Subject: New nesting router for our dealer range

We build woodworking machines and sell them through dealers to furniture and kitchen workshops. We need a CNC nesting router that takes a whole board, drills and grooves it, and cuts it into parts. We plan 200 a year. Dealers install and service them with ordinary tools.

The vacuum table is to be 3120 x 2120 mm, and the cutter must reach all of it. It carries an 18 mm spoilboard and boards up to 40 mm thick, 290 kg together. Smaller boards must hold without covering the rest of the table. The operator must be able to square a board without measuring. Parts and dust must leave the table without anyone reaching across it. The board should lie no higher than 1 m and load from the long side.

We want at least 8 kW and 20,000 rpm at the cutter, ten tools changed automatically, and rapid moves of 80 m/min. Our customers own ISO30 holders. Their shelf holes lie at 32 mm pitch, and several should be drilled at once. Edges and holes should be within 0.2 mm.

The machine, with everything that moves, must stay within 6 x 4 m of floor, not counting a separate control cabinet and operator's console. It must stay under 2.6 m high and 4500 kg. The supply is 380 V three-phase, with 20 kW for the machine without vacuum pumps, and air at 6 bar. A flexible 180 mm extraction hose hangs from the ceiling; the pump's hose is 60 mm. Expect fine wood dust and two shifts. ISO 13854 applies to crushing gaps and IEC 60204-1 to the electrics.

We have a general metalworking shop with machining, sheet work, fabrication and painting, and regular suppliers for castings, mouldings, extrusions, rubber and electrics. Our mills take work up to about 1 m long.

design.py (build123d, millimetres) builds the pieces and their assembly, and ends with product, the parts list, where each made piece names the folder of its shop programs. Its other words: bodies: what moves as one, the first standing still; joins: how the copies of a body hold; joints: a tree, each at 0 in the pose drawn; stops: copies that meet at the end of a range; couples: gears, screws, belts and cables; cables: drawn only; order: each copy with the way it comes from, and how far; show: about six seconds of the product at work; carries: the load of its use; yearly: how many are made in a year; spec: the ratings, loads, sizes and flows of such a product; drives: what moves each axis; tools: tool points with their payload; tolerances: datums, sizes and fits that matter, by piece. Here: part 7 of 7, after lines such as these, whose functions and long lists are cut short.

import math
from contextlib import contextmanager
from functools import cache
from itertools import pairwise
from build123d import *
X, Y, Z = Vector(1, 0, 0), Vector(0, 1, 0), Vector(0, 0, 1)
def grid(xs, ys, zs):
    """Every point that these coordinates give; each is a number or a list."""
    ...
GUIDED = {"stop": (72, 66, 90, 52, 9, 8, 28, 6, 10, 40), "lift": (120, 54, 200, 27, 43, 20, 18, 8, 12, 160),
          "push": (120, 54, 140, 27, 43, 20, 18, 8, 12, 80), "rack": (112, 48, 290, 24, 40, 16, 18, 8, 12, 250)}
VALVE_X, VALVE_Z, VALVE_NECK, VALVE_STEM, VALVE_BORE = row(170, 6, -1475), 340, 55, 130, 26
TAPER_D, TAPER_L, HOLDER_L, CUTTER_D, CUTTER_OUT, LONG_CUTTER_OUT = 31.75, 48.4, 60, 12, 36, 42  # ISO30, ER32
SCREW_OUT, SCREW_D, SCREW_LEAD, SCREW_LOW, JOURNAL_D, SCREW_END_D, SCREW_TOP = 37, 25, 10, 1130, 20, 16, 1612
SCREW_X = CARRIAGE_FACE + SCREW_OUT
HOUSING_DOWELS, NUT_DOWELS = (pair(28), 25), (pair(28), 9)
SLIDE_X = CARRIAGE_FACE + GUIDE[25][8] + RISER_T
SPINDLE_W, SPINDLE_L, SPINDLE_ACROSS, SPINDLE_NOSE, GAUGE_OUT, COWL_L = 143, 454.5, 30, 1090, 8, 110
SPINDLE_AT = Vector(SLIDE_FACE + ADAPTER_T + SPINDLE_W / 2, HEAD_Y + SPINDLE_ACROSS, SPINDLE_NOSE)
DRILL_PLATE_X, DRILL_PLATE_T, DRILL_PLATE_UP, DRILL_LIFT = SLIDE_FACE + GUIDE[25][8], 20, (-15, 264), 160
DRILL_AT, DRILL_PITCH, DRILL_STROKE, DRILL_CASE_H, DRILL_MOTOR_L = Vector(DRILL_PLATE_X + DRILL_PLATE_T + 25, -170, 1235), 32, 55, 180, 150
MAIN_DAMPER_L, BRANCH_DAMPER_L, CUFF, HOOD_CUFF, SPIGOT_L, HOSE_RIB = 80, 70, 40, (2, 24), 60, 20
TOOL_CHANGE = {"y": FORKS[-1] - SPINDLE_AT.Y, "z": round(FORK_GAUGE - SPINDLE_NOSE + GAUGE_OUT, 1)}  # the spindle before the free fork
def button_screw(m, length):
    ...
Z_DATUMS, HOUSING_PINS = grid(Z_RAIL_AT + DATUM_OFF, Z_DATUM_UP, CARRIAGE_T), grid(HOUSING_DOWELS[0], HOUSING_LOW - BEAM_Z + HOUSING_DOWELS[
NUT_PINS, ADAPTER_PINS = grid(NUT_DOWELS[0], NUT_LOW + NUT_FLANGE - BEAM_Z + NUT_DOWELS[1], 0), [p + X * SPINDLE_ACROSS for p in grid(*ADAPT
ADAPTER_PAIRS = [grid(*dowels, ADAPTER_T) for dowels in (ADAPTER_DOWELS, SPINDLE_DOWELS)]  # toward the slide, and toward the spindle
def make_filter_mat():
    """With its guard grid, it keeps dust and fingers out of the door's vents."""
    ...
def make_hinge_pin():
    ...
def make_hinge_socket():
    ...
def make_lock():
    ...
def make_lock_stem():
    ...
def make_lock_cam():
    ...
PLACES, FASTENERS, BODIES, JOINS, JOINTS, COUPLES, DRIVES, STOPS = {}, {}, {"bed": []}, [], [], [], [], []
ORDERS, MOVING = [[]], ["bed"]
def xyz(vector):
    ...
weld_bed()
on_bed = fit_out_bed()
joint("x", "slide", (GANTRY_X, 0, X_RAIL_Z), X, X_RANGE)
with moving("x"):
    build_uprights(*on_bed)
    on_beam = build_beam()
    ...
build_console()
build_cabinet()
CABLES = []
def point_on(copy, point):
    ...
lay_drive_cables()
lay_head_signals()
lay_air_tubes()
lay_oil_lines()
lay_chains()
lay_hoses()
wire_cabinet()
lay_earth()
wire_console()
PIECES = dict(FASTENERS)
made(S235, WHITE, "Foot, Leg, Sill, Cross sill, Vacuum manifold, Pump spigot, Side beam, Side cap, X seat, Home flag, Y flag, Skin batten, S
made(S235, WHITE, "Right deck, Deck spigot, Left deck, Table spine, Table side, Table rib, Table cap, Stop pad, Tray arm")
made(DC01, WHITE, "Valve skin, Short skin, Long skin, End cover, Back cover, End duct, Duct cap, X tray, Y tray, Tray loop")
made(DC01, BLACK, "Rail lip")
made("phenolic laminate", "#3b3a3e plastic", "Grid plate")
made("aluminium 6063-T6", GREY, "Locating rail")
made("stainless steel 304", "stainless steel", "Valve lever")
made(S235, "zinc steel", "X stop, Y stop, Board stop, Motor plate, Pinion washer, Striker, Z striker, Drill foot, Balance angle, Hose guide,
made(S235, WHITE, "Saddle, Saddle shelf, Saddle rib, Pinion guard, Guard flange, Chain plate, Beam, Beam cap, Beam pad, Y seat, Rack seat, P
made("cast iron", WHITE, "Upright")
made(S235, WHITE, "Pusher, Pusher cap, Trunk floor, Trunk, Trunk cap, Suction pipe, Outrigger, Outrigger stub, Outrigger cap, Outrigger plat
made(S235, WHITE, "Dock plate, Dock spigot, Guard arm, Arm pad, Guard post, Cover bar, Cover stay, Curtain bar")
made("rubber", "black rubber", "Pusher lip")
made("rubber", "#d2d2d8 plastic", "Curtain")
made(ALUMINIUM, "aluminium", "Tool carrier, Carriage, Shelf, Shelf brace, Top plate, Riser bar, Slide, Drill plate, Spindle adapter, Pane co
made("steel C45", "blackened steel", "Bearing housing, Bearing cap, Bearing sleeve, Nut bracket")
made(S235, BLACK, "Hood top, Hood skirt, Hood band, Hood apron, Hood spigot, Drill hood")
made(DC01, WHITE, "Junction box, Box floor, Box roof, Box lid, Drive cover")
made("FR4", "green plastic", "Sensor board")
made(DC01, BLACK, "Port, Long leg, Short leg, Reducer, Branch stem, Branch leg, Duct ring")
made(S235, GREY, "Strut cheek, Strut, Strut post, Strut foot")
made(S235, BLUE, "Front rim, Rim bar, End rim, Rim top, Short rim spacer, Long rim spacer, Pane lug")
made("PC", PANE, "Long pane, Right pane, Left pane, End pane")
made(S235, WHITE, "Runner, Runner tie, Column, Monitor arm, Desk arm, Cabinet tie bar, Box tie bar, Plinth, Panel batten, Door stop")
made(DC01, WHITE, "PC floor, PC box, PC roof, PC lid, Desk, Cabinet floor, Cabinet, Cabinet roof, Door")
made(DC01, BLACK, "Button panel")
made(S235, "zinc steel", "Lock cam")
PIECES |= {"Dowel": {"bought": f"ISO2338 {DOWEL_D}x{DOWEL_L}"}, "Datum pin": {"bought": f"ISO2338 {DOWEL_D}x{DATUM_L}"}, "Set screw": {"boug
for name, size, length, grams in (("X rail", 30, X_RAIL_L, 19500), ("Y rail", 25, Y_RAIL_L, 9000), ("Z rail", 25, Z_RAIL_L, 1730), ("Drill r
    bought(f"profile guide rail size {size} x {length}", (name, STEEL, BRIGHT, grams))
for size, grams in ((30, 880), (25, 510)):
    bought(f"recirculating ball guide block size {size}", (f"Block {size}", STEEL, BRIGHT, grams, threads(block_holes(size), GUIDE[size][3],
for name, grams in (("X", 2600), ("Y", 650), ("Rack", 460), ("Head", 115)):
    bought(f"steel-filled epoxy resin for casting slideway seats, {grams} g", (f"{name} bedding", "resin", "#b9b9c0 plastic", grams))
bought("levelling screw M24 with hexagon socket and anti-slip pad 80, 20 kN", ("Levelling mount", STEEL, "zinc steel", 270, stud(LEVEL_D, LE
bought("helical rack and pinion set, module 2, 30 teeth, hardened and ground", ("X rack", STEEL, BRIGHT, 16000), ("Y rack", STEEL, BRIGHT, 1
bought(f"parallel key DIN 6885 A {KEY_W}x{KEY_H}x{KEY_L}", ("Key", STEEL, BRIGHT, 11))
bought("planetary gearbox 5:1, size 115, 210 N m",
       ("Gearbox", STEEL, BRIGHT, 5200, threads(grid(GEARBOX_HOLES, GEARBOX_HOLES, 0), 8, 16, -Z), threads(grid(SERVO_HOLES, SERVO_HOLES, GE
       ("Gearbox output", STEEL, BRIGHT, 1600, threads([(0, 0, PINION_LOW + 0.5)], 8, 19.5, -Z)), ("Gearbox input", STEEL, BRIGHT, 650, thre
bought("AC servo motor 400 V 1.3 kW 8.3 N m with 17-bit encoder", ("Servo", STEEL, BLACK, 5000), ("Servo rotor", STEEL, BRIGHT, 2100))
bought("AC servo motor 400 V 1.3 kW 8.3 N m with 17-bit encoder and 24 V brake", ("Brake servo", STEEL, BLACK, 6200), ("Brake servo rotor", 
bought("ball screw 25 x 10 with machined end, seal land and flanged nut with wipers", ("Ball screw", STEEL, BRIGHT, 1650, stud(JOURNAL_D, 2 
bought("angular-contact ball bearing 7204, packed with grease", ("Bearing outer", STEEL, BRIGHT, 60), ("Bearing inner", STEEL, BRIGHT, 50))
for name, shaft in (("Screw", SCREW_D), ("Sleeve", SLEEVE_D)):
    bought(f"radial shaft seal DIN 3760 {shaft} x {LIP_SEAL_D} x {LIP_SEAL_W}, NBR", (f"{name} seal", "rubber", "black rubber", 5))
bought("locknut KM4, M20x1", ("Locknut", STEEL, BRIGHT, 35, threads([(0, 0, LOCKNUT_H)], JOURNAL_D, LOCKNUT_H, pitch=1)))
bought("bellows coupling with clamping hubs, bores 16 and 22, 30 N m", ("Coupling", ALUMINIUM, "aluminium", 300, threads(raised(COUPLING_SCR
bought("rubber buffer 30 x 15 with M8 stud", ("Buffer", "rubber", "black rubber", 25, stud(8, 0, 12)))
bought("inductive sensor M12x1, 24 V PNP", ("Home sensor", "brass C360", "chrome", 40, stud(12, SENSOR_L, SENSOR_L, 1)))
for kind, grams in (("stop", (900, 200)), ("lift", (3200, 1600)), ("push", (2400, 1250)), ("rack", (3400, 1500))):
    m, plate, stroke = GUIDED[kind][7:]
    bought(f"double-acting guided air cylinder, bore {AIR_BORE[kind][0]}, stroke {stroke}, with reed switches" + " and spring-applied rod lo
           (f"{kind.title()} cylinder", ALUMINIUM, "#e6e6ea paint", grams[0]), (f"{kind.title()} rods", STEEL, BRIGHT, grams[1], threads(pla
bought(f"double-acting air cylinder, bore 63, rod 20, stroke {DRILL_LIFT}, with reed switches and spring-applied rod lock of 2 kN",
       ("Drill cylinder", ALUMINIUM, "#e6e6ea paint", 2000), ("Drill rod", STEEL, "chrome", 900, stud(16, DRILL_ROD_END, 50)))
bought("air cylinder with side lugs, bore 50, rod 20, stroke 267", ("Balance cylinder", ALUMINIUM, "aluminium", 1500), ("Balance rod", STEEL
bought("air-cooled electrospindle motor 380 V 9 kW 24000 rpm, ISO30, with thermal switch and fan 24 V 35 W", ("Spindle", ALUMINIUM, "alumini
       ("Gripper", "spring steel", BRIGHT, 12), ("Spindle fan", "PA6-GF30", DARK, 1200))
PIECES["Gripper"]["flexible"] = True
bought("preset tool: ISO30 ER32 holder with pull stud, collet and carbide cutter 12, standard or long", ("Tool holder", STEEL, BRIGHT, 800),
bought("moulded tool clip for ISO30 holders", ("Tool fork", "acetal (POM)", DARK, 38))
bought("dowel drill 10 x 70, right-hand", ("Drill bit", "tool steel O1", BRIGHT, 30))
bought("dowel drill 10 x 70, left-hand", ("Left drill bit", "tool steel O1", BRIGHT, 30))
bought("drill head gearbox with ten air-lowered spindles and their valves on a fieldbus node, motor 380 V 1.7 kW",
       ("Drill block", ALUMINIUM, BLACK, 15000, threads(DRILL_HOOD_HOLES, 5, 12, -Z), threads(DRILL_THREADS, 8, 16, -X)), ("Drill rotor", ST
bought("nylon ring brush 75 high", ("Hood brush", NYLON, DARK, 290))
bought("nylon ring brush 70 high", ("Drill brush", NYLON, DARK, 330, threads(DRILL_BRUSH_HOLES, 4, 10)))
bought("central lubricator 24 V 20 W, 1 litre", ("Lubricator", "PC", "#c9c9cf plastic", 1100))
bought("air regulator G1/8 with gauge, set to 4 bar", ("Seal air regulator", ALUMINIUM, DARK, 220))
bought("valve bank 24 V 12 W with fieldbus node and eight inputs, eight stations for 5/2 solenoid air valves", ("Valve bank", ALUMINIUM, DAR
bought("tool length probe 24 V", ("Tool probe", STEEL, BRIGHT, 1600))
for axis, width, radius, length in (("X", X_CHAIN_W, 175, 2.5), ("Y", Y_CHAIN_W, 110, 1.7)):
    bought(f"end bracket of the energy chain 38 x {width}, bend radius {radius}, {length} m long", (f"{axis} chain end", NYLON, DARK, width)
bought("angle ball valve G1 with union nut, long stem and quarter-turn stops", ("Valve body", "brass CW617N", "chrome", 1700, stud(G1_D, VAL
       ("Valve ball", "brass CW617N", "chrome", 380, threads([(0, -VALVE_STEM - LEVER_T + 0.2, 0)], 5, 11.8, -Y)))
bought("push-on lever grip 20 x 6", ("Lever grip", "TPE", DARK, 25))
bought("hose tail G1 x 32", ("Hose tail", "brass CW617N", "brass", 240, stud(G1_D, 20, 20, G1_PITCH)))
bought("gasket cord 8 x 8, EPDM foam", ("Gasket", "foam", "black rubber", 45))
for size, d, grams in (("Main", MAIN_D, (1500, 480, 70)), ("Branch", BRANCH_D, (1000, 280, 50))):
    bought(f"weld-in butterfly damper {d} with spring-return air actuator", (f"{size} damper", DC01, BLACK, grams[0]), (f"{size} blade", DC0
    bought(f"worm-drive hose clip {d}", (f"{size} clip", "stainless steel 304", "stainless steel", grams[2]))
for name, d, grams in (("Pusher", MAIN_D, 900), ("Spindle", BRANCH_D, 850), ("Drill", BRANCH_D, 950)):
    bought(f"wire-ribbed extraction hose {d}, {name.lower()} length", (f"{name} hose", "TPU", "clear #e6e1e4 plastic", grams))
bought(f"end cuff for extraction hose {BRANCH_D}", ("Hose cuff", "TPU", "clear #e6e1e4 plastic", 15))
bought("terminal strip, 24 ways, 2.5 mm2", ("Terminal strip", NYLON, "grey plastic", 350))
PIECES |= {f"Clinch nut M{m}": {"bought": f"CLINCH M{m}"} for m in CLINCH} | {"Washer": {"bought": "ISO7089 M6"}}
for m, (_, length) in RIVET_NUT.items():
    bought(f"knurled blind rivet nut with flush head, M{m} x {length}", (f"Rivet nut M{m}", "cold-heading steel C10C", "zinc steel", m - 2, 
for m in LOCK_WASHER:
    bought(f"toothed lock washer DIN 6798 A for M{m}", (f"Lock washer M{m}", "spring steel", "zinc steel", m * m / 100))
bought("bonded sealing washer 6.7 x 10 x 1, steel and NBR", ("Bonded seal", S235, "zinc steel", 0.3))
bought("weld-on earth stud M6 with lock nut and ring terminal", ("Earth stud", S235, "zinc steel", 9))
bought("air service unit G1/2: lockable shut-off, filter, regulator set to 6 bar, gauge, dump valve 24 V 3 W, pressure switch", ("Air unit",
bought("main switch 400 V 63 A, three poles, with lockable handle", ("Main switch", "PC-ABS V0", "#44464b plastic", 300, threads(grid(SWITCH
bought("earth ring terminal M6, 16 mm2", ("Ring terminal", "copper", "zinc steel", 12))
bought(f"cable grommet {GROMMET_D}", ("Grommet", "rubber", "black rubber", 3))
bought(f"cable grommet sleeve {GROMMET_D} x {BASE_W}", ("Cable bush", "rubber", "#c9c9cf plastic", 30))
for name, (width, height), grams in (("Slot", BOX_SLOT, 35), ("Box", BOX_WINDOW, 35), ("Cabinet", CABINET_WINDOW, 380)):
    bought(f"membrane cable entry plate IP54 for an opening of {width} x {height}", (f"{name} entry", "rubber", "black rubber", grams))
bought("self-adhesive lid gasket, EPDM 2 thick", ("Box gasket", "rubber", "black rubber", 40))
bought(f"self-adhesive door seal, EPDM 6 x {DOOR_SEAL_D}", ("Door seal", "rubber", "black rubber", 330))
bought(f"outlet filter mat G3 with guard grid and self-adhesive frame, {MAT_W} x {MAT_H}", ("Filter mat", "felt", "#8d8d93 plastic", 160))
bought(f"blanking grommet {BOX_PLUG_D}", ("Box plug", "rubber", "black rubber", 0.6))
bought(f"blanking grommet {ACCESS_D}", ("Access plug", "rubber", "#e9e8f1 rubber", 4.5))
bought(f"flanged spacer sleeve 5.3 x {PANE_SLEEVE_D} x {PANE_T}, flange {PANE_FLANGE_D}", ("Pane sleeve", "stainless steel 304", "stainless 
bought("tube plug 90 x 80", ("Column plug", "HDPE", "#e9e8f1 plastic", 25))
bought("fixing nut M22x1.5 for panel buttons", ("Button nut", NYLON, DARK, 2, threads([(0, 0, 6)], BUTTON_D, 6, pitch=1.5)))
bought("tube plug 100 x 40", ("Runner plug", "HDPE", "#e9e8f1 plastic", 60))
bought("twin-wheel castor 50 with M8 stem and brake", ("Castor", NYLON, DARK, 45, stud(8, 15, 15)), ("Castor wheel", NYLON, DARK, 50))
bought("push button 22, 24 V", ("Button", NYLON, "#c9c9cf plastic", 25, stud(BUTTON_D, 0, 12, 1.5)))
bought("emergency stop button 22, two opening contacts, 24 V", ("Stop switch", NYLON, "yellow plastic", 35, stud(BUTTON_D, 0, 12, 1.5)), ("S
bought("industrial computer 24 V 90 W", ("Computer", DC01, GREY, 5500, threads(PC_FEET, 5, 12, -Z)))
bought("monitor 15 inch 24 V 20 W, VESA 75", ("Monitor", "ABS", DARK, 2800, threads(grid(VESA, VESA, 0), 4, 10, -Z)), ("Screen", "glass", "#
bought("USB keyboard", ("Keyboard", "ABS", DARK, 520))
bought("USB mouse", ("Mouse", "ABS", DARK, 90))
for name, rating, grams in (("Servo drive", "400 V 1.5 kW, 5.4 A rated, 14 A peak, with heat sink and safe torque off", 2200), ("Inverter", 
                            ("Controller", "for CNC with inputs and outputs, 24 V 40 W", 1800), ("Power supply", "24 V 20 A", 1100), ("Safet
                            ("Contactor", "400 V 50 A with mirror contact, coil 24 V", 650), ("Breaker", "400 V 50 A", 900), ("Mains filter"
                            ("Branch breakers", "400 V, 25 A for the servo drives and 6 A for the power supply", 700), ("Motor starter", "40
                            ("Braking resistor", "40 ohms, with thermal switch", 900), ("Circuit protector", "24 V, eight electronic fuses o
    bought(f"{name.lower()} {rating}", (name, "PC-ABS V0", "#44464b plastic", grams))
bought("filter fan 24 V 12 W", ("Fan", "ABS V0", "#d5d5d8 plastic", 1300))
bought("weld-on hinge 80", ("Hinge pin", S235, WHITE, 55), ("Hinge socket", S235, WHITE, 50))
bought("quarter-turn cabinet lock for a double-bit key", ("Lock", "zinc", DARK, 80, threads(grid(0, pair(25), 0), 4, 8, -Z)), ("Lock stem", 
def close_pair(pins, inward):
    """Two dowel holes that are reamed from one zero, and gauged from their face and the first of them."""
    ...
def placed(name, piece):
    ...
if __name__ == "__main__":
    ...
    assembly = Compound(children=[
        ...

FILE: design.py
        *placed("Filter mat", make_filter_mat()),  # Filter mat
        *placed("Hinge pin", make_hinge_pin()),  # Hinge pin
        *placed("Hinge socket", make_hinge_socket()),  # Hinge socket
        *placed("Lock", make_lock()),  # Lock
        *placed("Lock stem", make_lock_stem()),  # Lock stem
        *placed("Button screw M4x8", button_screw(4, 8)),  # Button screw M4x8
        *placed("Lock cam", make_lock_cam()),  # Lock cam
    ])

product = {
    "name": "CNC nesting router",
    "yearly": 200,
    "pieces": PIECES,
    "bodies": BODIES,
    "joins": JOINS,
    "joints": JOINTS,
    "stops": STOPS,
    "couples": COUPLES,
    "drives": DRIVES,
    "tolerances": {"Carriage": close_pair(HOUSING_PINS, -Z), "Bearing housing": close_pair(grid(-SCREW_OUT, *HOUSING_DOWELS), X),
                   "Slide": close_pair(NUT_PINS, Z), "Nut bracket": close_pair(grid(SLIDE_X - SCREW_X, *NUT_DOWELS), -X)},
    "tools": [{"on": "Spindle shaft-1", "at": xyz(SPINDLE_AT - Z * (GAUGE_OUT + HOLDER_L + CUTTER_OUT)), "payload_kg": 2}],
    # 380 V, three phases, 50 A: mains cable, main switch, breaker, filter, two contactors in series; 10 mm2 up to each branch's own breaker
    #   spindle, 22 A: inverter with its braking resistor, cable of 4 x 6 mm2
    #   drill motor, 4 A: motor starter with overload trip, switched by the controller, cable of 4 x 1.5 mm2
    #   Z, Y, far X and near X servos, 5.4 A and 14 A peak: branch breaker of 25 A, servo drives 1 to 4, each with a power cable of 4 x 2.5 mm2 and an encoder cable
    #   earth: mounting panel, and from there a wire and a stud each for bed, cabinet, door, beam and junction box; the motors by their cables
    # 24 V, 20 A: power supply behind the filter and a branch breaker of 6 A, then the circuit protector:
    #   console with computer and monitor 6 A, head 4 A, controller 4 A, valve coils 4 A, safety relay 2 A, cabinet fan 2 A
    #   Z brake, 0.6 A: brake output of servo drive 1, on a pair in the motor's cable
    #   X home and limit sensors, tool probe, fieldbus to the valve banks on bed and beam: controller
    #   Y and upper Z sensors, reed switches of hood and drill lift: sensor board, fused at 1 A
    #   control cable and terminal strip, 19 of 24 ways: 24 V, 0 V, the valve coils' 24 V and the screen (4); fieldbus to the nodes on valve bank and drill block (4);
    #     sensor board's signals (4); spindle's clamp, release and heat switches (3); spindle fan, 1.5 A (1); lubricator and its level switch (2); lower Z sensor (1)
    # Emergency stop, category 1: the buttons on console, cabinet and bed lie in series in both channels of the safety relay; the console's lowest button resets it
    #   at once: stop inputs of controller, inverter and servo drives, which brake on their ramps; motor starter, valve coils and the air unit's dump valve drop out, and the rod locks shut
    #   after 3 s: safe torque off of inverter and servo drives, Z brake, and both contactors, whose mirror contacts lie in the reset loop
    # Air, 6 bar: service unit, whose pressure switch stops the controller under 5 bar, then the valve banks on bed (locating rails, board stops), beam (pusher, tool rack)
    #   and carriage (hood, drill lift, tool release with taper blast, drills, balance, dampers); the spindle's seal air runs all the time, through its regulator
    # The reed switches of the cylinders on bed and beam go to the inputs of their valve bank, along their tubes, those of a pair in series; on the bed only the lowered ends are sensed, which takes five of the eight inputs
    "cables": CABLES,
    "order": ORDERS[0],
    # Spoilboard and sheet, which lie on the gaskets and are no part of the machine
    "carries": [{"on": [f"Grid plate-{k}" for k in range(1, 7)], "newtons": 2850}],
    "spec": {"grams": 3700000, "volts": 380, "watts": 20000,
             # The pump draws a vacuum, 0.9 bar below the room's pressure, through each zone's valve
             "flows": [{"of": "air", "bar": 0.9, "bore": VALVE_BORE - 2, "in": xyz(point_on("Valve body-1", (0, 66, -75))), "out": xyz(point_on("Pump spigot-1", (0, 0, SPIGOT_L - 4))),
                        "open": {f"valve {k}": 90 * (k > 1) for k in range(1, 7)}, "shut": {f"valve {k}": 90 for k in range(1, 7)}}]},
    "show": [
        {"move": {"x": 700, "y": -600, "z": -66, "drill lift": DRILL_LIFT}, "seconds": 0.8},
        {"move": {"quill 2": DRILL_STROKE, "quill 5": DRILL_STROKE, "drill motor": 720}, "seconds": 0.4},
        {"move": {"quill 2": 0, "quill 5": 0, "drill lift": 0, "hood": 160, "z": -104, "spindle": 720}, "seconds": 0.6},
        {"move": {"x": 1700, "spindle": 2880}, "seconds": 0.8},
        {"move": {"y": TOOL_CHANGE["y"], "spindle": 5040}, "seconds": 1.0},
        {"move": {"z": TOOL_CHANGE["z"], "hood": 0}, "seconds": 0.6},
        {"move": {"x": 400, "tool rack": GUIDED["rack"][9]}, "seconds": 1.0},
        {"move": {"tool rack": 0, "pusher": GUIDED["push"][9]}, "seconds": 0.9},
        {"move": {"x": 2850, "y": 0, "z": 95}, "seconds": 1.8},
    ],
}
